**Kick-off: robotic arm for TMS coils**

Clinics treat depression with magnetic pulses through a coil held on the scalp. Staff now hold the coil by hand or on a stand, and it drifts when the patient moves. We need a six-axis arm with its own figure-of-eight coil that finds the site, follows the head and holds contact. We expect to build 100 a year. Aim for a build cost under EUR 18,000.

**Motion**
- Payload: 5 kg at the tool flange, coil and holder included.
- Reach: at least 800 mm from the shoulder axis to the last axis.
- Every joint: 180°/s, and at least 140° each way with the coil on.
- Return to a marked site within 0.5 mm.
- Press on the scalp with a controlled 2 to 10 N.

**Safety**
- IEC 60601-1 applies.
- After a stop or a power cut the coil may sink 5 mm at most, and staff must be able to move it off the patient without mains.
- The patient side of the coil stays below 41 °C in a 25 °C room, with two barriers between patient and pulse voltage.

**What it must fit**
- Treatment cabinet: four M8 bolts from beneath on a 132 mm circle. The fixed base stays within a 200 mm circle, supply plug aside.
- Control box: 48 V, 21 A for motion, a separate 48 V, 1.5 A control rail, and RS-485.
- Stimulator: pulses to 3 kV and 5 kA; a session is 3000 pulses in 19 minutes, 92 A rms.
- Tool flange to ISO 9409-1-50-4-M6, so that clinics can fit other coils.

**Handling**
- 30 kg at most with the coil, so that two people can install it.
- Wiped with disinfectant between patients. No wiring for the joints may run outside the arm.

Processes and suppliers are open.

## Design

**What the shoulder has to hold**

The arm spends its day holding still, so continuous holding torque sizes it. I set 425 mm from shoulder to elbow and 395 mm from elbow to wrist. With 102 mm more to the last axis the reach is 922 mm. In the worst wrist pose the payload's centre lies about 210 mm from the first wrist axis, so 1.03 m from the shoulder.

With estimated link masses, the shoulder needs 9.81 × (8.6 × 0.21 + 3.2 × 0.62 + 1.4 × 0.82 + 1.4 × 0.92 + 0.6 × 0.94 + 5 × 1.03) = 117 N m. The same sum gives about 51 N m at the elbow and 12.4 N m at the first wrist joint. The base carries no weight about its axis, only acceleration.

A gantry with a small wrist would need less torque, but to cover 800 mm each way it becomes a 1.6 m frame over the patient, and it can't stand on a 200 mm base. A serial arm it is. The upper arm stands 138 mm beside the base axis, and the elbow brings the forearm back by the same 138 mm, so the forearm swings in line with the base axis.

**Two joint sizes**

Six large joints would be simplest to buy for. Each is about 3 kg heavier than a small one, so three of them in the wrist bring the arm past 30 kg and overload the shoulder. A third size for the elbow would save weight, but it adds another casting pattern and another set of drive parts. The cost aim decides: three large joints, three small.

A planetary reducer with 3 arcmin of play moves the coil 0.9 mm at 1.03 m, beyond the 0.5 mm allowed. I take strain wave reducers, 101:1, with crossed roller bearings built in.

- Large: size 25 and an 85 × 16 frameless motor. 1.7 N m × 101, times 0.73 for losses, is 125 N m continuous, against 117 needed and a reducer mean limit of 140. Peak is set at 150.
- Small: size 14 and a 50 × 8 motor. 0.25 N m × 101, times 0.6 for losses, is 15 N m, held to the reducer's 14, against 12.4 needed.

180°/s is 30 rpm, so the motors turn at 3030 rpm; they are rated for 3100 and 4000.

A pin brake lets the joint turn on to its next stop, and here that means the coil sinks onto the head. Spring-closed friction brakes on the motor shafts hold 2 × 101 = 202 N m and 0.3 × 101 = 30 N m, above the loads and below the reducers' peaks of 204 and 36. In the large joint that is by only 1 %, so its brake's highest slip torque must be settled with the maker.

Each joint has two magnetic rings, one on the motor and one on the output, facing the two sides of one board. The output ring sees what the reducer's flex hides. Each ring sits on a hub with two set screws, so its 0.4 mm of air is set with a feeler.

**Housings that slide over a cartridge**

Motor, reducer, brake, encoders and boards form a cartridge that is built and run on the bench. Its output hub enters a sleeve on the neighbouring link and is held by radial screws. The housing then slides over both, and covers those screws. Eight M5 at 50 mm radius take the 150 N m peak with 375 N each; six M3 at 31 mm take 28 N m with 151 N each.

The housing is a T of two equal cylinders, 115 mm across for the 110 mm reducer, and 75 mm across in the wrist. Milled from solid, the large one starts as a 5.5 kg block that mostly becomes chips. Die casting needs tools that 300 a year of each size won't repay. Sand-cast A356 needs only patterns and core boxes, and I machine only the seats, bores, sleeves, end faces and holes. The core leaves 0.5 mm of stock in the bores. The blend is 4 mm in the saddle and grows to a third of the radius on the cheeks.

The elbow is cast too. Most round parts are turned from 6061, the output hubs and stop rings from 7075. Caps, wire guides and coil shells are printed in PA12, which needs no tools.

The upper arm is a 90 × 82 tube. At 150 N m its plain section sees 150,000 / 22,250 = 6.7 MPa, where 6061-T6 yields at about 275, so stiffness governs, not strength. The forearm is 75 mm across with a 3 mm wall (2.5 mm at the bonds), bonded to elbow and flange, with cross pins to clock it and back up the bond. Silicone collars and a band hide the screws at the tube ends.

**Wires through six bores**

Three wires run side by side from joint to joint: motor plus, return, and a sleeve with the control rail and data pair. Motor plus ends at the last drive; the other two go on to the tool head. They are 3 mm thick up to the elbow joint, and 2 mm beyond. A tube that turns with the output, 15 or 8 mm in bore, passes through each hollow motor shaft and keeps the wires off it. The harness is tied behind and gripped by a bush in front, so it twists only inside the lined tube and lies straight at mid-range. Flat foam rings close the turning gaps.

With the controller alone to limit the turn, a fault there could overtwist the harness and tear live wires. So each joint has a fixed stop. The output hub carries a lug, and a notched ring, slipped over the heads of the reducer's screws and bonded, carries a tooth. They meet at 171° each way in a large joint and at 175.5° in a small one, just past the range. Only the elbow's range ends sooner, at 160°, and there the wrist strikes the shoulder by about 167°, before the stop acts; the elbow's buffer, still to be worked out, must catch it earlier. In a large joint they touch on 16 mm² at 46.75 mm radius: the 150 N m peak presses there with about 200 MPa, and the motor's own peak, 4.8 × 101 × 0.73 = 354 N m, with about 475, just under the 500 at which 7075 yields. In a small joint, lug and tooth are only 5° and 4° wide, to leave the wrist its range. The 28 N m peak bends them with about 335 MPa, and the motor's own, 0.7 × 101 × 0.6 = 42 N m, with about 500, where they begin to yield.

**The coil**

92 A rms through an estimated 5.9 mΩ is 50 W. Solid strip of the same size would have about 13.6 mΩ and make 115 W. So I use litz, nine turns per winding. The windings are cast in a finned resin block, and a fan draws air around it. At an estimated 1.1 W/K, 50 W is a rise of 45 K: copper at about 70 °C in a 25 °C room, still to be tested. The patient side should reach 36 °C at most. Thermistors stop the pulses at 80 °C in a winding. On the face they do so at 41 °C less the rise measured after a stop with the fan off, because the warm windings go on heating it. A session may bring the face to 36 °C, so if that rise is over 5 K, the coil must run cooler.

The first barrier is 1.5 mm of resin round the copper. The second, across 2 mm of air, is the one-piece printed tray. The shell screws are PEEK, because the pulses would heat metal ones there.

A film on the face reads the contact force. The holder's 6 mm arm carries a strain gauge as a second sensor: 10 N at 39 mm on a 36 × 6 section gives 1.8 MPa, or 25 millionths. That is enough to notice a knock. The clamp screw crosses a groove in the coil's stem, so a slack clamp still carries the coil. A laser sensor on a side bracket looks past the coil at the scalp.

**Building and opening it**

The riser is bolted from the cabinet, then come foot, base joint, shoulder, upper arm and forearm. The wrist is built from the tool head backward and slides into its housing as one unit. The coil goes on last. In service, four cap screws open any joint at its drive board, with the fuse there in the large ones.

**Check against the brief**

- Payload 5 kg: not shown yet. The calculated torque is 117 of 125 N m and 12.4 of 14 N m. The margins are thin and rest on estimated masses and losses, so the links must be weighed and holding at full stretch tested with warm motors; a joint that falls short needs a stronger drive. The base reducer's bearing takes the 117 N m as a tilting moment; its rating is still to be confirmed.
- Reach: met, 922 mm against 800.
- Speed: to be tested under load. The large motors need 3030 of their 3100 rpm, which leaves only 2 %; the small ones have plenty. Long runs at full speed and full stretch exceed the reducers' ratings at 2000 rpm, 87 and 10 N m, and would shorten their life; the duty is mostly holding, and the life must be worked out from it before release.
- 140° each way: met by the bare arm, 160° at the elbow, 170° at base and shoulder, and 175° in the wrist. **Missed** by the last joint with the coil on: while the second wrist joint is folded, it has only about -71° to 75° before coil or leads meet the links. Clearing them takes a longer wrist, with only 1.6 N m to spare at its first joint: will this range do for the buyer? The other joints' ranges with the coil on are to be tested.
- Finding the site and following the head: **missed**. The laser reads one distance, no sideways move; a camera tracking head and coil must be added and costed.
- 0.5 mm return: to be tested with the camera, whose own error counts.
- 2 to 10 N: to be tested. The film feels pressure, not drag.
- Sink after a stop: to be tested. The brakes close in about 20 ms by catalogue, a free fall of 2 mm. Stopping it with the 202 - 117 = 85 N m to spare at the shoulder takes up to 2 × 117 / 85 = 2.8 mm more, 4.8 of the 5 mm in all, so much rests on the drives, which hold meanwhile.
- Freeing the patient: to be tested with the control box. A battery key and the teach button open the base brake, and the coil swings aside.
- 41 °C and IEC 60601-1: to be tested on the coil, at the stimulator's full pulses. Both barriers are in place round the windings. **Missed** by the coil's lead, which may reach 50 °C and must be kept off the patient. It needs enough copper to stay below 41 °C too, which makes it stiffer; the section, and how hard the lead then pulls on the coil, must be worked out. So must the lead's own two barriers and, on the arm, the safety factors of what hangs over the patient and the gaps that can trap a hand.
- Cabinet and flange: met, with four M8 on 132 mm and four M6 on 50 mm. The base socket reaches 84.5 mm from the axis, inside the 100 allowed.
- Supply: to be tested on the motion rail, **missed** on the control rail at its worst. The six brakes alone take 3 × 8 + 3 × 5 = 39 W, or 0.8 A of the control rail's 1.5 A. With 14 W for the tool board, and 22 W if the drive boards draw on it too, that is 75 W of its 72, so the brakes must be held open at a lower current. Lifting at full speed and stretch takes (117 + 51) × 3.14 / 0.73 + 12.4 × 3.14 / 0.6 = 788 W of the motion rail's 1008; the other joints and the motors' heat must be added.
- Mass: to be weighed. The estimate is 25.7 kg, which leaves 4.3 kg for the coil's thicker lead, the stops' buffers and the hoods together.
- Wiping: to be tested on the arm, **missed** by the coil. Its air slots are open, so it takes a damp cloth, never a spray. Staff may still spray, so the slots need hoods, tested for lost air, and the handles above the intakes must rise to keep room for fingers. How far they can rise before they cost the last joint more of its range must be worked out.
- Joint wiring inside: met. The distance sensor's own lead does loop round the last joint.
- Cost: not costed; every part must be priced against the EUR 18,000 before release. Two joint sizes, sand castings, turned parts and printed covers serve it.

Catching a joint that runs away at full speed is **missed**. Against the motors' own peaks the fixed stops stand at about 475 and 500 of 500 MPa, too near yield to count on, so lug and tooth must be strengthened. And at 180°/s the stretched arm brings about 47 J, and the motor's rotor, at an estimated 0.0003 kg m² and 317 rad/s, 15 J more. Caught at the large reducer's peak of 204 N m, that takes 62 / 204 = 0.30 rad, or 17°, of yielding travel, and the stops are rigid. The travel must end at the stop, which leaves base and shoulder 171 - 17 = 154° each way. It is enough only with the motor off: a motor that still drives, with up to 354 N m, would push through such a buffer, so it must be cut as the buffer is met. Until buffers with that travel and the motor's cut-off are worked out, a fault at speed could still break a stop and tear live wires.

1. Work out the camera, the coil's thicker lead, the hoods with their higher handles, the brakes' lower holding current, and the stronger stops with their buffers and the motor's cut-off. The model that follows has none of these; they hold up its release, and so does the last joint's range.
2. Settle that range with the buyer before ordering wrist patterns.

design.py (build123d, millimetres) builds the pieces and their assembly, and ends with product, the parts list, where each made piece names the folder of its shop programs. Its other words: bodies: what moves as one, the first standing still; joins: how the copies of a body hold; joints: a tree, each at 0 in the pose drawn; couples: gears, screws, belts and cables; cables: drawn only; order: each copy with the way it comes from, and how far; show: about six seconds of the product at work; stands: false if it is held, hung or bolted down; mounted: what a wall, door or bench holds; yearly: how many are made in a year; spec: the ratings, loads, sizes and flows of such a product; drives: what moves each axis; tools: tool points with their payload; unit: two parts of one bought reducer or screw. Part 1 of 4:

FILE: design.py
"""Six-axis arm that holds a magnetic stimulation coil against a patient's head."""

from functools import cache
from math import cos, hypot, pi, radians, sin, sqrt

from build123d import *


def spaced(count, first=0.0):
    """Angles at even steps round a circle."""
    return [first + 360 * k / count for k in range(count)]


def pin_row(size, count, back=0):
    """A socket's pins, along and across it."""
    return [(-back, (k - (count - 1) / 2) * (size[1] - 1) / count) for k in range(count)]


def lead_plug(poles):
    """The size of a small upright socket with its plug, at 1.5 pitch."""
    return 4, 1.5 * poles + 1, 4


def flat_three(wire):
    """How wide three wires lie side by side."""
    return 3 * wire + 2 * WIRE_GAP


# ---------------------------------------------------------------- axes and pose
UPPER_ARM = 425  # J2 to J3
FOREARM = 395  # J3 to J4
FOOT_TURN, SHOULDER_LEAN, ELBOW_BEND, WRIST_PITCH, WRIST_YAW, COIL_TURN = -54, 8, 110, -23, -132, 208
TURN_RANGE, ELBOW_RANGE, WRIST_RANGE = 170, 160, 175  # to each side of the stretched, upright arm
RATIO = 101  # flexspline held, rigid ring driven

# ---------------------------------------------------------------- fits and screws
SLIDE = 0.015  # off a shaft's radius: a pilot in its H7 bore
BOND = 0.025  # off a shaft's radius: a bonded seat
PRESS = 0.02  # on a shaft's radius: a hub with an H6 bore, pressed on a ground seat
BEARING_PRESS = 0.005  # on a shaft's radius: k5
DOWEL_PLAY, DOWEL_FREE = 0.03, 0.25  # a dowel that clocks a piece stands in a slot: so much wider than it, and so much free toward each end
LEAD = 0.5  # lead-in chamfer
EDGE = 0.3  # broken edge
JOINT_GAP = 0.6  # between links that turn on each other, and on each side of a trim ring
SEAL_THICK = 0.8  # the flat ring in each such gap, free
PITCH = {2: 0.4, 2.5: 0.45, 3: 0.5, 4: 0.7, 5: 0.8, 6: 1, 8: 1.25}
CLEAR = {2.5: 2.9, 3: 3.4, 4: 4.5, 5: 5.5, 6: 6.6, 8: 9}
HEAD = {2.5: 4.5, 3: 5.5, 4: 7, 5: 8.5, 6: 10, 8: 13}
COUNTERBORE = {2.5: 5, 3: 6, 4: 8, 5: 10}
SUNK_HEAD = 2.24  # ISO 10642 head, in diameters
SUNK_BELOW = 0.3  # a countersunk head lies this far under the face
PRINT_GAP = 0.35  # beside a printed face
BOARD = 1.6
SPRING_HIGH = 1.4  # wave spring as fitted
CORD = 1  # O-rings


# ---------------------------------------------------------------- the two joint sizes
# z runs along a joint's axis from the gap at its output to its cap, x toward the housing's branch.
class LARGE:
    """J1 to J3."""
    r, wall = 57.5, 4  # housing
    axis_z, branch = 76, 62  # the branch's axis, and its shoulder from the joint's axis
    length, trim, cap = 134, 8, 11
    cap_m, cap_screw, cap_r, lug_r, lug_high, dish_r = 3, 20, 51, 4.5, 14, 46
    mark_at = 135  # zero mark
    # sleeve and hub that join two links
    sleeve, sleeve_r, hub_r, mouth_r, room_r = 14.5, 54.7, 50, 42, 42
    cross_m, cross_screw, cross_z, cross_at = 5, 12, 7, spaced(8, 22.5)
    dowel, dowel_long, dowel_r = 4, 10, 46
    stop_lug, stop_tooth = 12, 6  # degrees across: they meet at 180 less half of both, just past the widest range
    out_m, out_screw, out_r, out_at = 5, 14, 37.5, spaced(8)
    # strain wave reducer, size 25
    gear_z, gear_long, gear_r, ring_r, ring_wide, teeth_r = 12, 34, 55, 42.5, 10, 31.5
    race_r, hat_r, hat_thick, seal_rings = 43.5, 42, 3, (66, 90)
    gear_m, gear_screw, gear_bolt_r, gear_at = 4, 35, 51, spaced(12)
    # motor cup and the seat that holds it
    plate, cup_flange, cup_r, cup_room_r, cup_wall, seat = 5, 9, 45, 41.3, 10, 8
    seat_m, seat_screw, seat_bolt_r, seat_at = 4, 16, 49, [a + b for a in spaced(4) for b in (-15, 15)]
    seat_dowel_at = 135
    # frameless motor 85 x 16
    stator_r, stack, winding, winding_r, gap_r, rotor_bore_r = 42.5, 16, 5.5, 40.3, 31.5, 25.5
    lead_r, motor_lead, lead_slot = 38.3, 4.5, (18, 8)  # the motor's plug passes the slot
    # rotor shaft, sealed 6805 bearings, 24 x 32 x 4 lip seal and cable tube
    shaft_r, shaft_bore_r, bearing_r, bearing_wide, race_split_r = 12.5, 10.5, 18.5, 7, 14.4
    seal_r, seal_z, seal_wide, tube_r, tube_bore_r = 16, 7, 4, 9.5, 7.5
    tube_seat_r = 8.5  # for a sealed 6703 bearing, 17 x 23 x 4
    spring_waves, spring_sheet, spring_free, spring_force = 4, 0.6, 2.1, 265  # the wave generator thrusts against it with up to 120 N
    # brake, encoder rings and boards
    brake_r, brake_long, brake_m, brake_screw, brake_bolt_r = 35.5, 18, 3, 20, 31
    pole_pairs, scale_r, output_hub_long, set_m, set_screw = 64, 32.5, 6.5, 2.5, 6
    post_m, post_flats, post_r, long_post, short_post, board_screw = 3, 5.5, 39.5, 30, 10, 6
    board_r, board_hole_r, wire, pin_hole, motor_plug = 44, 9, 3, 1.7, (7, 13, 7.5)
    bus_plug, signal_plug = (12, 11, 6), (12, 6, 6)  # one after the other, they pass the cable tube's liner
    liner, bush = 0.5, 8  # the liner's wall, and the length of the bush that grips the harness


class SMALL:
    """J4 to J6."""
    r, wall = 37.5, 3.5
    axis_z, branch = 46, 56
    length, trim, cap = 90, 7, 11
    cap_m, cap_screw, cap_r, lug_r, lug_high, dish_r = 2.5, 20, 32, 3.5, 12, 28.5
    mark_at = 180  # zero mark
    # sleeve and hub that join two links
    sleeve, sleeve_r, hub_r, mouth_r, room_r = 9.5, 34.7, 31, 24, 32
    cross_m, cross_screw, cross_z, cross_at = 3, 10, 4.7, spaced(6, 30)
    dowel, dowel_long, dowel_r = 3, 8, 27.5
    stop_lug, stop_tooth = 5, 4
    out_m, out_screw, out_r, out_at = 3, 10, 22, spaced(6)
    # strain wave reducer, size 14
    gear_z, gear_long, gear_r, ring_r, ring_wide, teeth_r = 8, 24, 35, 25, 7, 17.6
    race_r, hat_r, hat_thick, seal_rings = 26.5, 26, 2.4, (37.5, 56)
    gear_m, gear_screw, gear_bolt_r, gear_at = 3, 25, 32, spaced(8)
    # motor cup and the seat that holds it
    plate, cup_flange, cup_r, cup_room_r, cup_wall, seat = 4, 6, 27.5, 24.2, 7, 5
    seat_m, seat_screw, seat_bolt_r, seat_at = 3, 10, 30.5, spaced(8, 22.5)
    seat_dowel_at = 146.25
    # frameless motor 50 x 8
    stator_r, stack, winding, winding_r, gap_r, rotor_bore_r = 25, 8, 4, 23.4, 17.5, 13
    lead_r, motor_lead, lead_slot = 21.5, 3, (13, 6)
    # rotor shaft, sealed 6803 bearings, 16 x 22 x 3 lip seal and cable tube
    shaft_r, shaft_bore_r, bearing_r, bearing_wide, race_split_r = 8.5, 6.25, 13, 5, 9.95
    seal_r, seal_z, seal_wide, tube_r, tube_bore_r = 11, 4.3, 3, 5.5, 4
    tube_seat_r = 5  # for a sealed 6700 bearing, 10 x 15 x 4
    spring_waves, spring_sheet, spring_free, spring_force = 3, 0.45, 2.3, 85  # against up to 40 N
    # brake, encoder rings and boards
    brake_r, brake_long, brake_m, brake_screw, brake_bolt_r = 19.5, 12, 2.5, 16, 16.7
    pole_pairs, scale_r, output_hub_long, set_m, set_screw = 32, 17.25, 4.5, 2, 4
    post_m, post_flats, post_r, long_post, short_post, board_screw = 2.5, 5, 22.5, 22, 8, 5
    board_r, board_hole_r, wire, pin_hole, motor_plug = 27, 6, 2, 1.1, (5, 9, 6)
    bus_plug, signal_plug = (8, 5.5, 4), (8, 5.5, 4)
    liner, bush = 0.25, 5


CAP_AT, BRAKE_AT, POST_AT = spaced(4, 45), spaced(3, 30), spaced(3, 60)
MOTOR_LEAD_AT, BRAKE_LEAD_AT, STACKER_AT = 120, 240, 0
BRAKE_GAP = 0.25  # each side of the disc, released
BRAKE_LEAD, BRAKE_PLUG, STACKER = 2, (4, 6, 5), (4, 11)
STUD = 6  # of a standoff
# The harness twists only inside the lined cable tube: it is tied to the drive board behind, and gripped by a bush in the tube's front mouth
WIRE_GAP, BED, RUN, BOARD_FLAT = 0.2, 1.5, 4, 1.5  # between the wires, under them, their straight run from the plug, and off the board where they pass its rim
TIE, TIE_HEAD, TIE_SLOT = (2.5, 1), (4.7, 5, 3.6), (4, 1.5)
BUSH_RIM, BUSH_SQUEEZE = 1.5, 0.3
SUPPORT_WALL, SUPPORT_PLAY, SUPPORT_Z = 2, 0.2, 20  # spoked rings carry the long runs in upper arm and forearm
FUSE, FUSE_PINS, FUSE_AT = (7, 16, 11), [(0, 5), (0, -5)], (-22, -19)  # blade fuse in its holder, on each large drive board
# Encoders. A ring lies on each side of the board, and each has a master track of 1.5 mm poles with a nonius track inside it.
POLE, TRACK_STEP, SCALE_WIDE, SCALE_THICK = 1.5, 3.6, 7.5, 1.5
CHIP, CHIP_AIR, CHIP_AT = (5, 5, 0.9), 0.4, (180, 270)  # iC-MU150 in DFN-16; the air is set with a feeler before a hub's screws are tightened
SENSOR_GAP = CHIP[2] + CHIP_AIR  # from the board to a ring
SET_AT, COLLAR_WALL, TUBE_BEARING_WIDE = (90, 180), 7.5, 4
HUB_PLAY = 0.01  # off a shaft's radius: under an encoder hub
SADDLE_BLEND, CHEEK_BLEND = 4, 0.33  # the blend of a housing's T: in mm, and as a share of its radius
LUG_BLEND = 3
TRIM_WALL, CAP_DISH, CAP_THREAD = 2.5, 1, 7.5
MARK, MARK_DEEP, MARK_OFF = 2.5, 0.5, 3.5  # zero marks: the two beside a joint's gap meet at the middle of its range
CHECK_MARK, CHECK_AT = 1.5, -75  # a smaller dot on the wrist housings, to check the zero at a second angle
FLOOR, SPOT_DEEP = 8, 1.6  # behind a sleeve, and the spot faces on the seat

for j in (LARGE, SMALL):  # the levels at which the parts stack up
    j.skirt_r = j.gear_r + 0.2
    j.race_z = j.gear_z + j.ring_wide + 0.5
    j.stop_z, j.stop_notches = j.race_z - j.gear_m, 2 * len(j.gear_at)  # level with the reducer's screw heads; twice the notches, to suit every joint's zero
    j.stop_at = 180 / j.stop_notches  # midway between two notches
    j.plate_z = j.gear_z + j.gear_long
    j.cup_z = j.plate_z + j.plate
    j.seat_z = j.cup_z + j.cup_flange
    j.seat_back = j.seat_z + j.seat
    j.front_bearing_z = j.plate_z + 2
    j.plate_back = j.front_bearing_z + j.bearing_wide
    j.stack_z = j.plate_back + 1 + j.winding
    j.stack_back = j.stack_z + j.stack
    j.rear_bearing_z = j.stack_back + j.winding + 1
    j.spring_z = j.rear_bearing_z + j.bearing_wide
    j.brake_z = j.rear_bearing_z + j.cup_wall
    j.disc_z = j.brake_z + 3
    j.motor_hub_z = j.brake_z + j.brake_long + 0.5
    j.encoder_board_z = j.brake_z + j.long_post
    j.motor_face, j.output_face = j.encoder_board_z - SENSOR_GAP, j.encoder_board_z + BOARD + SENSOR_GAP
    j.tube_bearing_z = j.motor_face - TUBE_BEARING_WIDE
    j.shaft_end, j.tube_end = j.tube_bearing_z - 0.3, j.output_face + j.output_hub_long
    j.scale_bore_r, j.chip_r = j.scale_r - SCALE_WIDE, j.pole_pairs * POLE / pi - TRACK_STEP / 2
    j.drive_board_z = j.encoder_board_z + BOARD + j.short_post
    j.top = j.length + j.trim + j.cap
    j.hub_seat_r, j.ring_seat_r, j.tube_end_r = j.shaft_r - 0.5, j.shaft_r - 1, j.tube_r - 0.5
    j.nose_r = j.hub_seat_r - SLIDE  # the lip runs on it, and the wave generator slips over it
    j.lip_r, j.pilot_r = j.race_split_r + 1.1, j.bearing_r + 1
    j.bend = 3.5 * j.wire
    j.bus_r = (j.cup_r + j.r - j.wall) / 2  # where the harness passes the motor cup
    j.bore_plug_x, j.tie_x = -j.bend - RUN - j.bus_plug[0] / 2, -j.bend - 1.5
    j.branch_plug_x = j.bus_r - j.bend - j.bus_plug[0] / 2
    j.stacker_r = j.board_r - 5
    j.lane, j.flat = j.wire + WIRE_GAP, flat_three(j.wire)
    j.bus_y, j.signal_y = (j.lane - j.bus_plug[1] - 0.2) / 2, (j.lane + j.signal_plug[1] + 0.2) / 2
    j.bus_pins, j.signal_pins = [pin_row(plug, count, plug[0] / 2 - 1.5) for plug, count in ((j.bus_plug, 2), (j.signal_plug, 3))]
    j.motor_pins = pin_row(j.motor_plug, 3, -1)

# ---------------------------------------------------------------- riser and foot
RISER_R, RISER_HIGH = 76, 80
RISER_BORE_R, RISER_THREAD = 56, 18
FOOT_R, FOOT_HIGH, FOOT_RIM, FOOT_CONE_TOP = 74.5, 76, 15, 63
FOOT_BORE_R = 54
FOOT_M, FOOT_SCREW, FOOT_BOLT_R, FOOT_AT = 8, 35, 66, spaced(4, 45)
FOOT_DOWEL, FOOT_DOWEL_LONG, FOOT_DOWEL_AT = 8, 20, spaced(2)
POCKET_FLOOR, POCKET_R, POCKET_FLARE = 21, 8.2, 25
FOOT_MARK_AT = -45  # the way that the arm faces at zero
INLET_Z, INLET_FACE, INLET_SPOT, INLET_M, INLET_PITCH, INLET_IN = 30, 62.5, 36, 20, 1.5, 12  # the spot face takes a 24 mm socket spanner

# ---------------------------------------------------------------- upper arm, elbow and forearm
TUBE_R, TUBE_BORE_R, TUBE_RAMP = 45, 41, 14
TUBE_LONG = UPPER_ARM - 2 * LARGE.branch
COLLAR_STRAIGHT, COLLAR_HIGH, COLLAR_LIP = 13.5, 29, 1.4
COLLAR_STRETCH, BAND_STRETCH = 1.1, 0.7  # a silicone sleeve's bore is this much under the radius that it grips
ELBOW_DROP, ELBOW_REACH, ELBOW_WALL = LARGE.branch, 72, 4.5
ELBOW_SWELL = 3  # on the radius, toward the outer corner
FOREARM_LONG = FOREARM - ELBOW_REACH - SMALL.branch
BAND_WIDE = 10
FOREARM_WALL, FOREARM_SEAT_R, FOREARM_SEAT = 3, 35, 25
ELBOW_SPIGOT, ELBOW_BORE_R = 35, 29  # it is bonded into the forearm tube
# At each bonded end one cross pin clocks the tube by a slot; the other backs up the bond, and stands in a wide hole that the adhesive fills
FOREARM_PIN, FOREARM_PIN_LONG, FOREARM_PIN_AT, FOREARM_PIN_HOLE = 4, 8, (0, 90), 4.8

# ---------------------------------------------------------------- tool head; z runs from J6's gap back into the wrist
LIGHT_Z, LIGHT_WIDE, HEAD_END, FLANGE_Z = -13, 4, -38, -51
LIGHT_AT, WINDOW = spaced(8, -11.25), 3.5
SPIGOT_R, SPIGOT_END, HEAD_POCKET_R, HEAD_BORE_R, HEAD_ROOM_R, HEAD_ROOM_END = 33, -19, 23, 14, 20, -40
HEAD_M, HEAD_SCREW, HEAD_BOLT_R, HEAD_AT, HEAD_THREAD, HEAD_DOWEL_AT = 3, 35, 27, spaced(4, 67.5), 8.5, 191.25
TOOL_BOARD_R, TOOL_BOARD_Z, TOOL_POST, TOOL_POST_R, TOOL_POST_AT = 22.5, -12.4, 6, 18.5, spaced(4, 11.25)
TOOL_PLUG = (6, 11, 7)
# Poles and angle of each lead's plug: no two are alike, and all are in reach through the flange's bore
LEAD_PLUG_R, LEAD_PLUGS = 11, {"Tool lead connector": (4, 55), "Button connector": (2, 0), "Film connector": (3, 150), "Gauge connector": (5, -155)}
PORT_Z, PORT_FACE, PORT_SPOT, PORT_M, PORT_PITCH, SOCKET_AT, BUTTON_AT = -26, 35.5, 14, 10, 0.75, 0, -82
# ISO 9409-1-50-4-M6
ISO_R, ISO_PILOT_R, ISO_PILOT_DEEP, ISO_BOLT_R, ISO_M, ISO_THREAD, ISO_DOWEL = 31.5, 15.75, 5, 25, 6, 8, 6
ISO_AT, ISO_DOWEL_AT, ISO_DOWEL_DEEP = spaced(4, 45), 90, 7
HEAD_TURN = -17  # of the tool head against the coil

# laser distance sensor and its bracket, in the tool head's frame
SENSOR, SENSOR_Y, SENSOR_Z = (20, 24, 26), -68, -45
BRACKET_THICK, BRACKET_FACE, BRACKET_Z, BRACKET_SCREW_X, BRACKET_THREAD = 4, -37, -44.5, 5, 7
SENSOR_SCREWS = [(SENSOR_Y - 7, SENSOR_Z - 3), (SENSOR_Y + 7, SENSOR_Z + 7)]

# ---------------------------------------------------------------- holder and coil; x across the wings, y toward the tail
HOLDER_R, HOLDER_THICK, HOLDER_PILOT = 33, 6, 3
CLAMP_HALF, CLAMP_Y0, CLAMP_Y1, CLAMP_TOP, CLAMP_LOW, CLAMP_CORNER = 18, 50, 95, -39, -69, 4
STEM_Y, STEM_R, STEM_FLANGE_R, STEM_FLANGE, STEM_BOLT_R, STEM_AT = 68, 11, 23, 8, 17.5, spaced(4)
STEM_PILOT_R, STEM_M, STEM_SCREW, INSERT, INSERT_LONG, INSERT_SKIN = 7, 4, 10, 5, 8, 4  # the inserts are blind, so no metal enters the coil
STEM_DOWEL, STEM_DOWEL_LONG, STEM_DOWEL_AT = 4, 12, 225  # the coil seats one way only
STEM_NOSE, STEM_EASE, STEM_LEAD = 6, 0.15, 1  # its eased end, and the bore's lead-in
NECK_R, NECK_WIDE = 9.7, 6  # the clamp screw lies in this groove: slack, it still carries the coil
SLIT, CLAMP_SCREW_Y, CLAMP_SCREW_Z, CLAMP_M, CLAMP_SCREW, CLAMP_THREAD = 2, STEM_Y + 13, -54, 6, 35, 11
# A film on the patient's side reads the force on the scalp, wherever it touches. Its lead rises in a closed conduit and through the stem
FILM, FILM_INSET, FILM_TAIL_Y, FILM_LINK, FILM_RAMP, FILM_LEAD = 0.4, 3, 57, 10, (41, 51), 1.5
CONDUIT, CONDUIT_WALL, CONDUIT_LAP, STEM_BORE, STEM_PLUG = 5, 1.5, (-116, -111), 7, (9, 6, 8)  # the plug: across, above the stem and in it
# The holder's arm is the beam of a second gauge, which watches for knocks: 10 N on the coil's centre strain it by 25 millionths
GAUGE, GAUGE_Y, GAUGE_LEAD, CHANNEL, CHANNEL_DEEP, CHANNEL_END = (12, 9, 1.5), 44, 1.2, 4, 2.5, 36
WING_X, WING_Y, WAIST_R = 44, 5, 22
COIL_TOP, COIL_SEAM, COIL_FACE, COIL_WALL = -80, -125, -132, 3
WING_ROWS = [(COIL_SEAM, 50), (-112, 47.6), (-99, 44.5), (-87, 40.8), (-82.5, 38.3), (COIL_TOP, 34)]  # z, radius
TAIL_HALF, TAIL_Y0, TAIL_Y1, TAIL_CORNER = 50, 22, 182, 8
TAIL_TOP, TAIL_FACE = COIL_TOP + 2, -128
HANDLE = [(-34, -88), (-43, -62), (3, -54), (58, -50), (58, -55), (47, -61), (42, -88), (35, -88), (40, -57), (3, -59), (-34, -65), (-28, -88)]  # y, z
HANDLE_X, HANDLE_WIDE = 52, 7
DIMPLE, DIMPLE_DEEP, DIMPLE_R, DIMPLE_AT = 4, 0.8, 45, (-35, 20, 70)  # plugs round the face's rim
NOTCH, NOTCH_AT = (1, 7, 2), (-68, -87, -130)  # in the face's rim, at the seam: deep, wide and high
PANEL, PANEL_AT = (62, 16, 0.5), (126, -95)  # a sunk field in the tail's right side
WINDING_R, WINDING_BORE_R, WINDING_HIGH, WINDING_TURNS, STRAP = 41.5, 24, 12, 9, 8
POT, AIR_GAP, TRAY_WALL, TRAY_LIP = 1.5, 2, 1.2, 3.5  # resin all round the copper, cooling air all round the resin, and the tray's wall behind the seam
PAD, PAD_AT, FACE_BOSS_R = 2, spaced(8, 22.5), 6  # the tray's ribs, on which the resin block stands
FIN, FIN_HIGH, FIN_AT = 1.5, 3, [a for a in spaced(24, 7.5) if abs(a - 180) > 10]  # on top of the block; the lead rises at 180
CHIMNEY_WALL, BAFFLE_R = 1.5, 39  # they lead the fresh air into each winding's bore and out between its fins
SHELL_SCREWS = [(s * x, y) for s in (-1, 1) for x, y in ((WING_X, WING_Y), (42, 75), (42, 174))]
SHELL_M, SHELL_SCREW, SHELL_THREAD = 4, 12, 12  # of PEEK: the pulses would heat a metal screw
GLAND_X, GLAND_Z, GLAND_M, COIL_LEAD = 22, -103, 25, 14
FAN, FAN_X, FAN_Y, FAN_HOLES, FAN_BORE_R, FAN_DUCT = (40, 20), -18, 125, 32, 19, 5
FAN_SCREW = 25
VENT, INTAKE_ROWS, OUTLET_ROWS = 3, (-17, -12, -7, 7, 12, 17), range(-15, 16, 5)
THERMISTOR, THERMISTOR_R, THERMISTOR_AT, THERMISTOR_TAIL, FACE_THERMISTOR_TAIL = (6, 4, 1), 34, 155, 12, 27.2  # on each winding, and on the face's middle
COIL_WIRE, SIGNAL_WIRE = 6, 1.5
RIB, RIB_HIGH, RIB_X, RIB_Y0, RIB_Y1, RIB_SPAN = 2, 8, (-30, 0), 62, 160, 84
TERMINAL, TERMINAL_Y = (30, 22, 22), 130
SIGNAL_TERMINAL, SIGNAL_TERMINAL_AT = (20, 10, 12), (-15, 150)


# ================================================================ shared features
LOW, HIGH = (Align.CENTER, Align.CENTER, Align.MIN), (Align.CENTER, Align.CENTER, Align.MAX)


def broken(points):
    """A profile of (r, z) points; a third number chamfers that corner."""
    out = []
    for before, (r, z, *size), after in zip(points[-1:] + points[:-1], points, points[1:] + points[:1]):
        for to in (before, after) if size else ():
            share = size[0] / hypot(to[0] - r, to[1] - z)
            out.append((r + (to[0] - r) * share, z + (to[1] - z) * share))
        out += [] if size else [(r, z)]
    return out


def section(points):
    """The sketch of such a profile, to be revolved about z."""
    with BuildSketch(Plane.XZ) as sketch:
        Polygon(*broken(points), align=None)
    return sketch.sketch


def ring(inner, outer, low, high, edge=0):
    """The section of a plain ring."""
    corner = (edge,) if edge else ()
    return section([(inner, low), (outer, low, *corner), (outer, high, *corner), (inner, high)])


def circle_of(radius, angles, z=0, upward=False):
    """Places on a bolt circle; holes and screws go toward -z, or toward +z if upward."""
    return [Rot(0, 0, a) * Pos(radius, 0, z) * Rot(180 * upward, 0, 0) for a in angles]


def radial(radius, angles, z):
    """Places from which holes and screws go toward the axis."""
    return [Rot(0, 0, a) * Pos(radius, 0, z) * Rot(0, 90, 0) for a in angles]


def drill(places, d, deep, above=0):
    """Holes from these places."""
    with Locations(*[p * Pos(0, 0, above) for p in places]):
        Cylinder(d / 2, deep + above, align=HIGH, mode=Mode.SUBTRACT)


def pilot_depth(m, thread):
    """How deep a blind hole is drilled for so much thread."""
    return thread + 2.5 * PITCH[m]


def tap(places, m, thread, above=0):
    """Blind tapped holes."""
    drill(places, m, thread, above)
    drill(places, m - PITCH[m], pilot_depth(m, thread))


def countersink(places, m, deep):
    """Clearance holes for ISO 10642 heads."""
    mouth, bore = SUNK_HEAD * m / 2 + SUNK_BELOW, CLEAR[m] / 2
    with BuildPart(mode=Mode.PRIVATE) as tool:
        revolve(section([(0, -deep), (bore, -deep), (bore, bore - mouth), (mouth + 0.2, 0.2), (0, 0.2)]), Axis.Z)
    add([place * tool.part for place in places], mode=Mode.SUBTRACT)


def dowel_slot(places, d, deep):
    """Slots along each place's x, which points at the pilot or the other dowel, so that the two never fight."""
    with BuildPart(mode=Mode.PRIVATE) as tool:
        with BuildSketch():
            SlotCenterToCenter(2 * DOWEL_FREE, d + DOWEL_PLAY)
        extrude(amount=-deep)
    add([place * tool.part for place in places], mode=Mode.SUBTRACT)


def branch_place(j):
    """The shoulder of a housing's sleeve."""
    return Location(Plane((j.branch, 0, j.axis_z), x_dir=(0, 1, 0), z_dir=(1, 0, 0)))


def sleeve_profile(j):
    """From the shoulder over the sleeve to its floor."""
    return [(j.sleeve_r, 0), (j.sleeve_r, j.sleeve, LEAD), (j.hub_r, j.sleeve, LEAD), (j.hub_r, 0)]


def sleeve_holes(j, place=Location()):
    """The cross screws and the clocking dowel of a sleeve."""
    countersink([place * p for p in radial(j.sleeve_r, j.cross_at, j.cross_z)], j.cross_m, j.sleeve_r - j.hub_r + 1)
    drill([place * Pos(j.dowel_r, 0, 0)], j.dowel, j.dowel_long / 2 + 1)


def hub_holes(j, thread, place=Location(), blind=True):
    """Their partners in what enters a sleeve."""
    places = [place * p for p in radial(j.hub_r, j.cross_at, j.cross_z)]
    tap(places, j.cross_m, thread) if blind else drill(places, j.cross_m, thread)
    dowel_slot([place * circle_of(j.dowel_r, [0], 0, True)[0]], j.dowel, j.dowel_long / 2 + 1)


# ================================================================ joint housing, trim ring and cap
def tee(j, low, high, out):
    """A housing's outside: two equal cylinders, blended tightly in the saddle and widely on the cheeks."""
    with BuildPart() as body:
        for angle in range(-88, 89, 8):
            w, blend = j.r * cos(radians(angle)), SADDLE_BLEND + (CHEEK_BLEND * j.r - SADDLE_BLEND) * sin(radians(angle)) ** 2
            over, under = j.axis_z + w, j.axis_z - w
            with BuildSketch(Plane.XZ.offset(j.r * sin(radians(angle)))):
                with BuildLine():
                    Polyline((w, over + blend), (w, high + 8), (-w, high + 8), (-w, low - 8), (w, low - 8), (w, under - blend))
                    RadiusArc((w, under - blend), (w + blend, under), blend)
                    Polyline((w + blend, under), (out + 8, under), (out + 8, over), (w + blend, over))
                    RadiusArc((w + blend, over), (w, over + blend), blend)
                make_face()
        loft()
        with Locations((out, 0, low)):
            Box(4 * j.r, 4 * j.r, high - low, align=(Align.MAX, Align.CENTER, Align.MIN), mode=Mode.INTERSECT)
    return body.part


def lug_outline(j):
    """The lug for a cap screw, blended into the housing's wall."""
    wall = j.r - j.wall + 0.1
    out, off = wall - LUG_BLEND, j.lug_r + LUG_BLEND
    x = (out ** 2 - off ** 2 + j.cap_r ** 2) / (2 * j.cap_r)
    y = sqrt(out ** 2 - x ** 2)
    nose = [(j.cap_r + (x - j.cap_r) * j.lug_r / off, s * y * j.lug_r / off) for s in (1, -1)]
    root = [(x * wall / out, s * y * wall / out) for s in (1, -1)]
    with BuildSketch() as lug:
        with BuildLine():
            ThreePointArc(nose[0], (j.cap_r - j.lug_r, 0), nose[1])
            RadiusArc(nose[1], root[1], LUG_BLEND)
            Polyline(root[1], (j.r + 3, root[1][1]), (j.r + 3, root[0][1]), root[0])
            RadiusArc(root[0], nose[0], LUG_BLEND)
        make_face()
    return lug.sketch


def housing_room(j, stock=0.5, past=1):
    """What the core leaves hollow, with the stock on the seats and the length by which it runs out of each end."""
    inner, skirt, bore = j.r - j.wall, j.skirt_r - stock, j.cup_r - stock
    with BuildPart() as way:
        mouth = [(j.mouth_r, -FLOOR), (j.room_r, -FLOOR, 1.5)] if j.room_r > j.mouth_r else []
        revolve(branch_place(j) * section([(0, j.sleeve + past), (j.hub_r - stock - LEAD, j.sleeve + past), (j.hub_r - stock - LEAD, stock, 1.5), (j.mouth_r, stock), *mouth,
                                           (j.room_r, -j.branch + 12), (0, -j.branch + 12)]), Axis((0, 0, j.axis_z), (1, 0, 0)))
        Cylinder(j.r + 0.5, j.seat_back + SPOT_DEEP + 1.2, align=LOW, mode=Mode.SUBTRACT)  # the wall stays round the reducer
    with BuildPart() as room:
        revolve(section([(0, -past), (skirt, -past), (skirt, j.seat_z - stock, 2), (bore, j.seat_z - stock), (bore, j.seat_back + SPOT_DEEP),
                         (inner, j.seat_back + SPOT_DEEP, 1), (inner, j.length + past), (0, j.length + past)]), Axis.Z)
        for place in circle_of(0, CAP_AT, j.length - j.lug_high):
            extrude(place * lug_outline(j), amount=j.lug_high + past, dir=(0, 0, 1), mode=Mode.SUBTRACT)
        add(way.part)
    return room.part


def partner_mark(j, angle):
    """The zero mark behind a sleeve's shoulder."""
    return radial(j.r, [angle], -MARK_OFF)


def housing_marks(j):
    """Places and sizes of the marks beside the housing's own gap and beside its branch's."""
    own, branch = radial(j.r, [j.mark_at], JOINT_GAP + MARK_OFF), [branch_place(j) * p for p in partner_mark(j, j.mark_at + 90)]
    return [(own + branch, MARK)] + [(radial(j.r, [CHECK_AT], JOINT_GAP + MARK_OFF), CHECK_MARK)] * (j is SMALL)


def seat_dowel(j, upward=False):
    """The dowel that clocks the cartridge in its housing."""
    return circle_of(j.seat_bolt_r, [j.seat_dowel_at], j.seat_z, upward)


def housing(j):
    with BuildPart() as part:
        add(tee(j, JOINT_GAP, j.length, j.branch))
        revolve(branch_place(j) * section(sleeve_profile(j)), Axis((0, 0, j.axis_z), (1, 0, 0)))
        add(housing_room(j), mode=Mode.SUBTRACT)
        # skirt over the reducer, seat and pilot bore for the motor cup
        revolve(section([(0, 0), (j.skirt_r + JOINT_GAP + LEAD, 0), (j.skirt_r, JOINT_GAP + LEAD), (j.skirt_r, j.seat_z), (j.cup_r + LEAD, j.seat_z),
                         (j.cup_r, j.seat_z + LEAD), (j.cup_r, j.seat_back + SPOT_DEEP + 1), (0, j.seat_back + SPOT_DEEP + 1)]), Axis.Z, mode=Mode.SUBTRACT)
        bolts = circle_of(j.seat_bolt_r, j.seat_at, j.seat_back)
        drill(bolts, COUNTERBORE[j.seat_m] + 0.5, 0, above=SPOT_DEEP + 1.5)
        drill(bolts, CLEAR[j.seat_m], j.seat)
        drill(seat_dowel(j, True), j.dowel, j.dowel_long / 2 + 1)
        tap(circle_of(j.cap_r, CAP_AT, j.length), j.cap_m, CAP_THREAD)
        sleeve_holes(j, branch_place(j))
        for places, size in housing_marks(j):
            drill(places, size, MARK_DEEP, above=1)
    return part.part


def trim_profile(j):
    inner, low, high = j.r - TRIM_WALL, j.length + JOINT_GAP, j.length + j.trim
    return [(inner, low, EDGE), (j.r, low, EDGE), (j.r, high, EDGE), (inner, high, LEAD)]


def trim_ring(j):
    with BuildPart() as part:
        revolve(section(trim_profile(j)), Axis.Z)
    return part.part


def seal_radii(j):
    return j.sleeve_r + 0.1, j.r - 0.2


def seal_ring(j):
    """Closed-cell foam, squeezed by a quarter; one face sticks, and the other has a PTFE film to slide on, which is left out"""
    with BuildPart() as part:
        revolve(ring(*seal_radii(j), 0, SEAL_THICK), Axis.Z)
    return part.part


def cap_screws(j):
    return circle_of(j.cap_r, CAP_AT, j.top - j.cap_m - 1.5)


def cap(j):
    rim, lip, roof = j.length + j.trim + JOINT_GAP, j.r - TRIM_WALL - PRINT_GAP, j.top - CAP_DISH - 2
    with BuildPart() as part:
        revolve(section([(0, roof), (lip - 1.5, roof, 1), (lip - 1.5, rim - 4), (lip, rim - 4, LEAD), (lip, rim), (j.r, rim), (j.r, j.top),
                         (j.dish_r, j.top), (j.dish_r - CAP_DISH, j.top - CAP_DISH), (0, j.top - CAP_DISH)]), Axis.Z)
        fillet(part.edges().group_by(Axis.Z)[-1].sort_by(SortBy.LENGTH)[-1], 1.5)
        with BuildSketch(Plane.XY.offset(j.length)):  # screw bosses
            with PolarLocations(j.cap_r + 2, len(CAP_AT), CAP_AT[0]):
                SlotCenterToCenter(4, 2 * j.lug_r + 1)
            Circle(lip - LEAD, mode=Mode.INTERSECT)
        extrude(amount=roof - j.length + 0.5)
        drill(cap_screws(j), CLEAR[j.cap_m], j.trim + j.cap)
        drill(cap_screws(j), COUNTERBORE[j.cap_m], 0, above=j.cap)
    return part.part


# ================================================================ drive cartridge, made pieces
def hub_profile(j):
    return [(j.tube_end_r, 0, EDGE), (j.hub_r - SLIDE, 0, LEAD), (j.hub_r - SLIDE, j.sleeve, EDGE), (j.ring_r, j.sleeve, LEAD), (j.ring_r, j.gear_z),
            (j.seal_r, j.gear_z, LEAD), (j.seal_r, j.seal_z), (j.tube_end_r, j.seal_z)]


def hub_thread(j):
    return j.cross_screw + SUNK_BELOW - (j.sleeve_r - j.hub_r) + 1.5 * PITCH[j.cross_m]


def out_screws(j):
    return circle_of(j.out_r, j.out_at, j.out_m + 0.4, True)


def output_hub(j):
    with BuildPart() as part:
        revolve(section(hub_profile(j)), Axis.Z)
        # the stop's lug, which passes under the reducer's screw heads
        revolve(Rot(0, 0, j.stop_at - j.stop_lug / 2) * ring(j.ring_r + 1, j.hub_r - 0.5, j.sleeve - 1, j.stop_z - 0.5), Axis.Z, revolution_arc=j.stop_lug)
        drill(out_screws(j), CLEAR[j.out_m], j.gear_z - j.out_m)
        drill(out_screws(j), COUNTERBORE[j.out_m], 0, above=j.out_m + 1)
        hub_holes(j, hub_thread(j))
    return part.part


def stop_ring(j):
    """Bonded to the reducer, whose screw heads keep it from turning; its tooth stands opposite the output hub's lug at the middle of the range."""
    inner, outer, inset = j.race_r + 0.3, j.gear_bolt_r + 1, 0.2
    with BuildPart() as part:
        with BuildSketch(Plane.XY.offset(j.stop_z)):
            Circle(outer)
            Circle(inner, mode=Mode.SUBTRACT)
            with Locations(*circle_of(j.gear_bolt_r, spaced(j.stop_notches))):
                Circle(HEAD[j.gear_m] / 2 + 0.2, mode=Mode.SUBTRACT)
        extrude(amount=j.gear_m)
        # the tooth is rooted inside the ring, and shares no face with it
        revolve(Rot(0, 0, j.stop_at + 180 - j.stop_tooth / 2) * ring(inner + inset, outer - inset, j.sleeve + JOINT_GAP, j.stop_z + 1), Axis.Z, revolution_arc=j.stop_tooth)
    return part.part


def cable_tube_profile(j):
    """Bonded into the output hub in front, and carried by a ball bearing behind."""
    end, bearing, hub = j.tube_end_r - BOND, j.tube_seat_r + BEARING_PRESS, j.tube_seat_r - HUB_PLAY
    return [(j.tube_bore_r, 0, 0.4), (end, 0, EDGE), (end, j.seal_z), (j.tube_r, j.seal_z), (j.tube_r, j.tube_bearing_z), (bearing, j.tube_bearing_z),
            (bearing, j.motor_face), (hub, j.motor_face + EDGE), (hub, j.tube_end, EDGE), (j.tube_bore_r, j.tube_end, 0.4)]


def cable_tube(j):
    with BuildPart() as part:
        revolve(section(cable_tube_profile(j)), Axis.Z)
    return part.part


def plate_profile(j):
    front = j.plate_z - 1.5
    return [(j.lip_r, front), (j.hat_r - SLIDE, front, EDGE), (j.hat_r - SLIDE, j.plate_z), (j.gear_r, j.plate_z, EDGE), (j.gear_r, j.cup_z, EDGE),
            (j.stator_r - SLIDE, j.cup_z), (j.stator_r - SLIDE, j.plate_back, LEAD), (j.bearing_r, j.plate_back, LEAD),
            (j.bearing_r, j.front_bearing_z), (j.lip_r, j.front_bearing_z)]


def adapter_plate(j):
    with BuildPart() as part:
        revolve(section(plate_profile(j)), Axis.Z)
        drill(circle_of(j.gear_bolt_r, j.gear_at, j.cup_z), CLEAR[j.gear_m], j.plate)
    return part.part


def cup_profile(j):
    can, pilot, spring = j.cup_r - SLIDE, j.pilot_r - SLIDE, j.spring_z + SPRING_HIGH
    return [(j.stator_r, j.cup_z, LEAD), (j.gear_r, j.cup_z, EDGE), (j.gear_r, j.seat_z, LEAD), (can, j.seat_z), (can, j.brake_z, 1),
            (pilot, j.brake_z), (pilot, j.brake_z + 1.5, EDGE), (j.lip_r, j.brake_z + 1.5), (j.lip_r, spring), (j.bearing_r, spring),
            (j.bearing_r, j.rear_bearing_z, LEAD), (j.cup_room_r, j.rear_bearing_z), (j.cup_room_r, j.stack_back), (j.stator_r, j.stack_back)]


def lead_slot(j, grow=0):
    with BuildSketch() as slot:
        SlotOverall(j.lead_slot[0] + grow, j.lead_slot[1] + grow, rotation=90)
    return slot.sketch


def motor_cup(j):
    with BuildPart() as part:
        revolve(section(cup_profile(j)), Axis.Z)
        drill(circle_of(j.gear_bolt_r, j.gear_at, j.seat_z), j.gear_m, j.cup_flange)
        drill(circle_of(j.seat_bolt_r, j.seat_at, j.seat_z), j.seat_m, j.cup_flange)
        dowel_slot(seat_dowel(j), j.dowel, j.cup_flange)
        drill(circle_of(j.brake_bolt_r, BRAKE_AT, j.brake_z), j.brake_m, j.cup_wall)
        drill(circle_of(j.post_r, POST_AT, j.brake_z), j.post_m, j.cup_wall)
        extrude(circle_of(j.lead_r, [MOTOR_LEAD_AT], j.brake_z)[0] * lead_slot(j), amount=j.cup_wall + 0.5, dir=(0, 0, -1), mode=Mode.SUBTRACT)
    return part.part


def shaft_seats(j):
    """Radius, from and to of each ground seat: lip seal, wave generator, front bearing, rotor, rear bearing, brake hub, encoder hub."""
    hub, bearing, cam_z = j.hub_seat_r + PRESS, j.shaft_r + BEARING_PRESS, j.gear_z + 0.5
    return [(j.nose_r, j.seal_z + 0.7, cam_z), (hub, cam_z, j.race_z + 0.5), (bearing, j.race_z + 0.5, j.plate_back),
            (j.rotor_bore_r - BOND, j.stack_z - 2, j.stack_back + 2),
            (bearing, j.rear_bearing_z, j.disc_z), (hub, j.disc_z, j.motor_hub_z), (j.ring_seat_r - HUB_PLAY, j.motor_hub_z, j.shaft_end)]


def shaft_profile(j, stock=0):
    seal, cam, front, rotor, rear, brake, encoder = [(r + stock, low, high) for r, low, high in shaft_seats(j)]
    shoulder, collar, collar_z = j.race_split_r - 0.2, j.rotor_bore_r + 1.2, j.stack_z - 3.7
    return [(j.shaft_bore_r, seal[1]), (seal[0], seal[1], EDGE + stock), (seal[0], seal[2]), (cam[0], cam[1] + EDGE), (cam[0], cam[2]), (front[0], front[1], 0.2),
            (front[0], front[2]), (shoulder, front[2]), (shoulder, collar_z), (collar, collar_z), (collar, rotor[1]), (rotor[0], rotor[1]),
            (rotor[0], rotor[2], LEAD + stock), (shoulder, rotor[2]), (shoulder, rear[1]), (rear[0], rear[1]), (rear[0], rear[2], 0.2), (brake[0], brake[1]),
            (brake[0], brake[2]), (encoder[0], encoder[1]), (encoder[0], encoder[2], EDGE + stock), (j.shaft_bore_r, encoder[2])]


def rotor_shaft(j):
    with BuildPart() as part:
        revolve(section(shaft_profile(j)), Axis.Z)
    return part.part


def encoder_hub_sizes(j, motor):
    """Bore and collar radius, length, and the set screws' level; z runs from the ring's face."""
    bore, long = (j.ring_seat_r, j.motor_face - j.motor_hub_z) if motor else (j.tube_seat_r, j.output_hub_long)
    return bore, min(bore + COLLAR_WALL, j.scale_bore_r + 2.5), long, long - j.set_m / 2 - 0.5 - 0.25 * (motor or j is LARGE)


def encoder_hub_profile(j, motor):
    bore, collar, long, _ = encoder_hub_sizes(j, motor)
    pilot, shoulder, back = j.scale_bore_r - HUB_PLAY, j.scale_bore_r + 2.5, SCALE_THICK + 1 + motor
    web = [(shoulder, back), (collar, back)] if collar < shoulder else []
    return [(bore, 0, EDGE), (pilot, 0, 0.2), (pilot, SCALE_THICK), (shoulder, SCALE_THICK), *web, (collar, long, 0.2), (bore, long, 0.2)]


def set_screws(j, motor, radius):
    return radial(radius, SET_AT, encoder_hub_sizes(j, motor)[3])


def encoder_hub(j, motor):
    """It carries an encoder ring, and comes off with two set screws; the motor's also holds the cable tube's bearing."""
    bore, collar, _, _ = encoder_hub_sizes(j, motor)
    with BuildPart() as part:
        revolve(section(encoder_hub_profile(j, motor)), Axis.Z)
        drill(set_screws(j, motor, collar), j.set_m, collar - bore + 1)
    return part.part


def board_outline(j, notched):
    """With notched, the cable tube passes it, and the motor's and the brake's plugs hang through it; without, the harness is tied to it."""
    with BuildSketch() as outline:
        Circle(j.board_r)
        Circle(j.tube_seat_r + 1 if notched else j.board_hole_r, mode=Mode.SUBTRACT)
        with Locations(*circle_of(j.post_r, POST_AT)):
            Circle((j.post_m + 0.2) / 2, mode=Mode.SUBTRACT)
        if notched:
            with Locations(*circle_of(j.lead_r - j.motor_plug[0] / 2 + 9.5, [MOTOR_LEAD_AT, BRAKE_LEAD_AT])):
                RectangleRounded(20, j.motor_plug[1] + 1, 1, mode=Mode.SUBTRACT)
        else:
            with Locations(*[(j.tie_x, s * (j.flat + TIE_SLOT[1]) / 2) for s in (-1, 1)]):
                SlotOverall(*TIE_SLOT, mode=Mode.SUBTRACT)
            with Locations((j.board_r, 0)):
                Rectangle(2 * BOARD_FLAT, j.board_r, mode=Mode.SUBTRACT)
    return outline.sketch


def encoder_board(j):
    with BuildPart() as part:
        extrude(board_outline(j, notched=True), amount=BOARD)
    return part.part


def bus_sockets(j, y):
    """The socket for the harness in the bore, and the one for the harness in the branch; they change sides, so that the wires reach the next joint untwisted."""
    return [(j.bore_plug_x, y), (j.branch_plug_x, -y)]


def drive_board(j):
    with BuildPart() as part:
        extrude(board_outline(j, notched=False), amount=BOARD)
        drill([Pos(x + u, y + v, BOARD) for x, y in bus_sockets(j, j.bus_y) for u, v in j.bus_pins], j.pin_hole, BOARD)
        if j is LARGE:
            drill([Pos(FUSE_AT[0] + u, FUSE_AT[1] + v, BOARD) for u, v in FUSE_PINS], j.pin_hole, BOARD)
        drill([Rot(0, 0, MOTOR_LEAD_AT) * Pos(j.lead_r + u, v, BOARD) for u, v in j.motor_pins], j.pin_hole, BOARD)
    return part.part


def wire_guide(j):
    """It lines the drive board's hole, and gives the harness a bed under the tie and a round saddle down into the cable tube."""
    bore, fit, top, saddle = j.tube_bore_r - j.liner, j.board_hole_r - 0.1, BOARD + BED, j.bend - j.wire / 2
    with BuildPart() as part:
        revolve(section([(bore, 0, EDGE), (fit, 0, EDGE), (fit, BOARD), (fit + 1, BOARD), (fit + 1, top), (bore, top, EDGE)]), Axis.Z)
        with Locations((-bore - EDGE, 0, BOARD)):
            Box(j.bend + RUN - PRINT_GAP - bore - EDGE, j.flat, BED, align=(Align.MAX, Align.CENTER, Align.MIN))
        with BuildSketch(Plane.XZ):
            with Locations((-j.bend, top - saddle)):
                Rectangle(j.bend, saddle + 1, align=(Align.MIN, Align.MIN))
                Circle(saddle, mode=Mode.SUBTRACT)
        extrude(amount=j.flat / 2, both=True, mode=Mode.SUBTRACT)
    return part.part


def wire_support(j, bore_r):
    """A spoked ring that is bonded into a tube; its hub takes the same bush as a cable tube."""
    rim = bore_r - SUPPORT_PLAY
    with BuildPart() as part:
        with BuildSketch():
            Circle(rim)
            Circle(rim - SUPPORT_WALL, mode=Mode.SUBTRACT)
            with PolarLocations(0, 3):
                Rectangle(rim - 1, SUPPORT_WALL, align=(Align.MIN, Align.CENTER))
            Circle(j.tube_bore_r + SUPPORT_WALL + 0.5)
            Circle(j.tube_bore_r, mode=Mode.SUBTRACT)
        extrude(amount=j.bush)
        chamfer([e for e in part.edges().filter_by(GeomType.CIRCLE) if e.is_closed], LEAD)
    return part.part


# ================================================================ drive cartridge, bought units
def seal_groove(bore, z, way):
    """The groove for an O-ring in a face at z, cut toward way."""
    middle = (bore + CORD) / 2
    return ring(middle - 0.65 * CORD, middle + 0.65 * CORD, *sorted((z, z + way * 0.8 * CORD)))


def rigid_ring(j):
    with BuildPart() as part:
        revolve(ring(j.teeth_r + 0.3, j.ring_r - SLIDE, j.gear_z, j.gear_z + j.ring_wide, EDGE), Axis.Z)
        revolve(seal_groove(j.seal_rings[0], j.gear_z, 1), Axis.Z, mode=Mode.SUBTRACT)
        drill(circle_of(j.out_r, j.out_at, j.gear_z, True), j.out_m, j.ring_wide)
    return part.part


def inner_race(j):
    middle, high = (j.race_z + j.plate_z - j.hat_thick) / 2, j.plate_z - j.hat_thick - 0.4
    with BuildPart() as part:
        revolve(section([(j.teeth_r + 1.4, j.gear_z + j.ring_wide), (j.race_r, j.gear_z + j.ring_wide), (j.race_r, middle - 2), (j.race_r - 2, middle),
                         (j.race_r, middle + 2), (j.race_r, high), (j.teeth_r + 1.4, high)]), Axis.Z)
    return part.part


def outer_race(j):
    high, bore = j.plate_z - j.hat_thick, j.race_r + 0.05
    middle = (j.race_z + high) / 2
    with BuildPart() as part:
        revolve(section([(bore, j.race_z), (j.gear_r, j.race_z, EDGE), (j.gear_r, high), (bore, high), (bore, middle + 2), (bore + 2, middle), (bore, middle - 2)]), Axis.Z)
        drill(circle_of(j.gear_bolt_r, j.gear_at, high), CLEAR[j.gear_m], j.gear_long)
    return part.part


def flexspline(j):
    front, back, bore = j.gear_z + 0.8, j.plate_z - 1.9, j.teeth_r - 0.6
    with BuildPart() as part:
        revolve(section([(bore, front), (j.teeth_r, front), (j.teeth_r, back - 0.6), (j.hat_r - 2, back - 0.6), (j.hat_r - 2, j.plate_z - j.hat_thick),
                         (j.gear_r, j.plate_z - j.hat_thick), (j.gear_r, j.plate_z), (j.hat_r, j.plate_z), (j.hat_r, back), (bore, back, 0.4)]), Axis.Z)
        revolve(seal_groove(j.seal_rings[1], j.plate_z, -1), Axis.Z, mode=Mode.SUBTRACT)
        drill(circle_of(j.gear_bolt_r, j.gear_at, j.plate_z), CLEAR[j.gear_m], j.hat_thick)
    return part.part


def wave_generator(j):
    """The cam inside its thin ball bearing."""
    front, back, rim, hub = j.gear_z + 1, j.gear_z + j.ring_wide, j.teeth_r - 0.65, j.hub_seat_r + 3
    with BuildPart() as part:
        revolve(section([(j.hub_seat_r, front), (rim, front, EDGE), (rim, back, EDGE), (hub, back), (hub, j.race_z + 0.5), (j.hub_seat_r, j.race_z + 0.5, EDGE)]), Axis.Z)
        revolve(ring(0.8 * rim, 0.93 * rim, front, front + 1), Axis.Z, mode=Mode.SUBTRACT)  # between the bearing's rings
    return part.part


def stator(j):
    with BuildPart() as part:
        revolve(ring(j.gap_r, j.stator_r - BOND, j.stack_z, j.stack_back), Axis.Z)
        with Locations(*circle_of(j.gap_r, spaced(18), j.stack_z)):
            Box(2.4, 1.2, j.stack, align=LOW, mode=Mode.SUBTRACT)  # slot mouths
    return part.part


def windings(j):
    with BuildPart() as part:
        for low in (j.stack_z - j.winding, j.stack_back):
            revolve(ring(j.gap_r + 1.3, j.winding_r, low, low + j.winding, 1), Axis.Z)
        for z in (j.stack_z - j.winding, j.stack_back + j.winding):
            with Locations(*circle_of(j.lead_r, spaced(18, 10), z)):
                Box(14, 1, 1.5 * j.winding, mode=Mode.SUBTRACT)  # between the coils
    return part.part


def magnet_rotor(j):
    with BuildPart() as part:
        revolve(ring(j.rotor_bore_r, j.gap_r - 0.6, j.stack_z - 2, j.stack_back + 2), Axis.Z)
        with Locations(*circle_of(j.gap_r - 0.6, spaced(20), j.stack_z - 2)):
            Box(4, 0.5, j.stack + 4, align=LOW, mode=Mode.SUBTRACT)  # between the magnets
    return part.part

def race(bore, split, rim, wide, outer):
    middle = wide / 2
    with BuildPart() as part:
        if outer:
            revolve(ring(split + 0.25, rim, 0, wide, EDGE), Axis.Z)
            revolve(ring(split - 0.5, split + 0.5, middle - 0.5, middle + 0.5), Axis.Z)
        else:
            revolve(ring(bore, split, 0, wide), Axis.Z)
            revolve(ring(split - 0.55, split, middle - 0.52, middle + 0.52), Axis.Z, mode=Mode.SUBTRACT)
    return part.part


def bearing_ring(j, outer):
    return race(j.shaft_r, j.race_split_r, j.bearing_r, j.bearing_wide, outer)


def tube_bearing_ring(j, outer):
    return race(j.tube_seat_r, j.tube_seat_r + 1.1, j.ring_seat_r, TUBE_BEARING_WIDE, outer)


def wave_spring(j):
    bite = 0.15  # into the bearing's ring and the cup, on which it presses
    wave = (SPRING_HIGH - j.spring_sheet) / 2 + bite
    edges = [Edge.make_spline([(r * cos(radians(a)), r * sin(radians(a)), wave - bite + wave * cos(radians(j.spring_waves * a))) for a in spaced(48)], periodic=True)
             for r in (j.lip_r - 0.3, j.bearing_r - 0.2)]
    with BuildPart() as part:
        extrude(Face.make_surface_from_curves(*edges), amount=j.spring_sheet, dir=(0, 0, 1))
    return part.part


def brake_screws(j):
    return circle_of(j.brake_bolt_r, BRAKE_AT, j.brake_z + j.brake_long - j.brake_m - 0.3)


def brake_body(j):
    """Friction plate, spacer sleeves, armature and coil."""
    z, back, plate, armature = j.brake_z, j.brake_z + j.brake_long, j.disc_z - BRAKE_GAP, j.disc_z + 0.2 * j.brake_long + BRAKE_GAP
    with BuildPart() as part:
        revolve(section([(j.pilot_r, z), (j.brake_r, z), (j.brake_r, plate), (j.hub_seat_r + 2, plate), (j.hub_seat_r + 2, z + 1.7), (j.pilot_r, z + 1.7)]), Axis.Z)
        revolve(ring(j.hub_seat_r + 3.2, j.brake_r, armature, back, LEAD), Axis.Z)
        revolve(ring(j.brake_r - 1, j.brake_r, armature + 2, armature + 2.3), Axis.Z, mode=Mode.SUBTRACT)  # air gap
        with Locations(*circle_of(j.brake_bolt_r, BRAKE_AT, z + 1)):
            Cylinder(j.brake_m - 0.3, armature - z, align=LOW)
        with Locations(*circle_of(j.lead_r - 1, [BRAKE_LEAD_AT], back)):  # where the leads leave
            Box(6, 5, 4, align=HIGH)
        drill(brake_screws(j), CLEAR[j.brake_m], j.brake_long)
        drill(brake_screws(j), COUNTERBORE[j.brake_m], 0, above=j.brake_long)
    return part.part


def brake_disc(j):
    hub, rim, back = j.hub_seat_r + 2.6, j.brake_bolt_r - j.brake_m - 1, j.disc_z + 0.2 * j.brake_long
    with BuildPart() as part:
        revolve(section([(j.hub_seat_r, j.disc_z), (rim, j.disc_z), (rim, back), (hub, back), (hub, back + 6), (j.hub_seat_r, back + 6)]), Axis.Z)
    return part.part


def encoder_ring(j):
    """Its magnetised face lies on z = 0."""
    with BuildPart() as part:
        revolve(ring(j.scale_bore_r, j.scale_r, 0, SCALE_THICK), Axis.Z)
    return part.part


def encoder_chip():
    with BuildPart() as part:
        Box(*CHIP, align=LOW)
    return part.part


def fuse():
    """A low-profile mini blade fuse in its holder."""
    with BuildPart() as part:
        Box(FUSE[0], FUSE[1], 7.5, align=LOW)
        Box(3.8, 10.9, FUSE[2], align=LOW)
    return part.part


def lip_seal(j):
    low, high = j.seal_z, j.seal_z + j.seal_wide
    with BuildPart() as part:
        revolve(section([(j.nose_r + 0.8, low), (j.seal_r + 0.05, low), (j.seal_r + 0.05, high), (j.seal_r - 0.9, high), (j.seal_r - 0.9, low + 1),
                         (j.nose_r + 1.3, low + 1), (j.nose_r + 0.9, high), (j.nose_r + 0.3, high), (j.nose_r, high - 0.6), (j.nose_r, high - 1)]), Axis.Z)
    return part.part


def lead_bush(j):
    """It opens round the motor's lead, and keeps it off the edges of the slot."""
    with BuildPart() as part:
        extrude(Pos(0, 0, j.rear_bearing_z) * lead_slot(j, 0.1), amount=j.cup_wall, dir=(0, 0, 1))
        drill([Pos(0, 0, j.brake_z)], j.motor_lead + 0.1, j.cup_wall)
        with Locations((0, 0, j.rear_bearing_z)):
            Box(j.lead_slot[1], 0.2, j.cup_wall, align=(Align.MIN, Align.CENTER, Align.MIN), mode=Mode.SUBTRACT)
    return part.part


def tube_liner(j):
    """It runs from the bush to just under the wire guide, which shut it in, so that the wires never touch the steel."""
    with BuildPart() as part:
        revolve(ring(j.tube_bore_r - j.liner, j.tube_bore_r + PRESS, j.bush, j.drive_board_z - 0.5), Axis.Z)
    return part.part


def wire_bush(j, wire):
    """It opens round the three wires, and the bore squeezes it shut on them."""
    grip, rim = j.tube_bore_r + BUSH_SQUEEZE, j.tube_bore_r + BUSH_RIM
    with BuildPart() as part:
        revolve(section([(0, -BUSH_RIM), (rim, -BUSH_RIM), (rim, 0), (grip, 0), (grip, j.bush, LEAD), (0, j.bush)]), Axis.Z)
        with BuildSketch(Plane.XY.offset(-BUSH_RIM)):
            SlotOverall(flat_three(wire), wire, rotation=90)
            Rectangle(0.2, rim + 1, align=(Align.CENTER, Align.MIN))
        extrude(amount=BUSH_RIM + j.bush, mode=Mode.SUBTRACT)
    return part.part


def wire_tie(j, wire):
    """Drawn tight round the wires, their bed and the board; its tail is cut off."""
    top = BOARD + BED + wire
    with BuildPart() as part:
        with BuildSketch(Plane.YZ):
            with Locations((0, top / 2)):
                RectangleRounded(j.flat + 2 * TIE[1], top + 2 * TIE[1], TIE[1])
                Rectangle(j.flat, top, mode=Mode.SUBTRACT)
        extrude(amount=TIE[0] / 2, both=True)
        with Locations((0, 0, top)):
            Box(*TIE_HEAD, align=LOW)
    return part.part


def o_ring(bore):
    with BuildPart() as part:
        Torus((bore + CORD) / 2, CORD / 2)
    return part.part


def standoff_thread(long):
    return min(long - 1.2, 7)


def standoff(j, long):
    with BuildPart() as part:
        with BuildSketch():
            RegularPolygon(j.post_flats / 2, 6, major_radius=False, rotation=30)
        extrude(amount=long)
        Cylinder(j.post_m / 2, STUD, align=HIGH)
        drill([Pos(0, 0, long)], j.post_m, standoff_thread(long))
    return part.part


def connector(size):
    """A board socket with its keyed, latched plug in it; it stands on z = 0 and the wires of a lying one leave at +x."""
    deep, wide, high = size
    with BuildPart() as part:
        Box(deep, wide, high, align=LOW)
        with Locations((deep / 2, 0, 0)):  # the plug is a little slimmer than the socket
            with Locations((0, wide / 2, 0), (0, -wide / 2, 0)):
                Box(0.7 * deep, 1, high, align=LOW, mode=Mode.SUBTRACT)
        with Locations((0, 0, high), (-deep / 2, wide / 2, high)):  # latch window and key
            Box(0.4 * deep, 0.25 * wide, 1, mode=Mode.SUBTRACT)
    return part.part
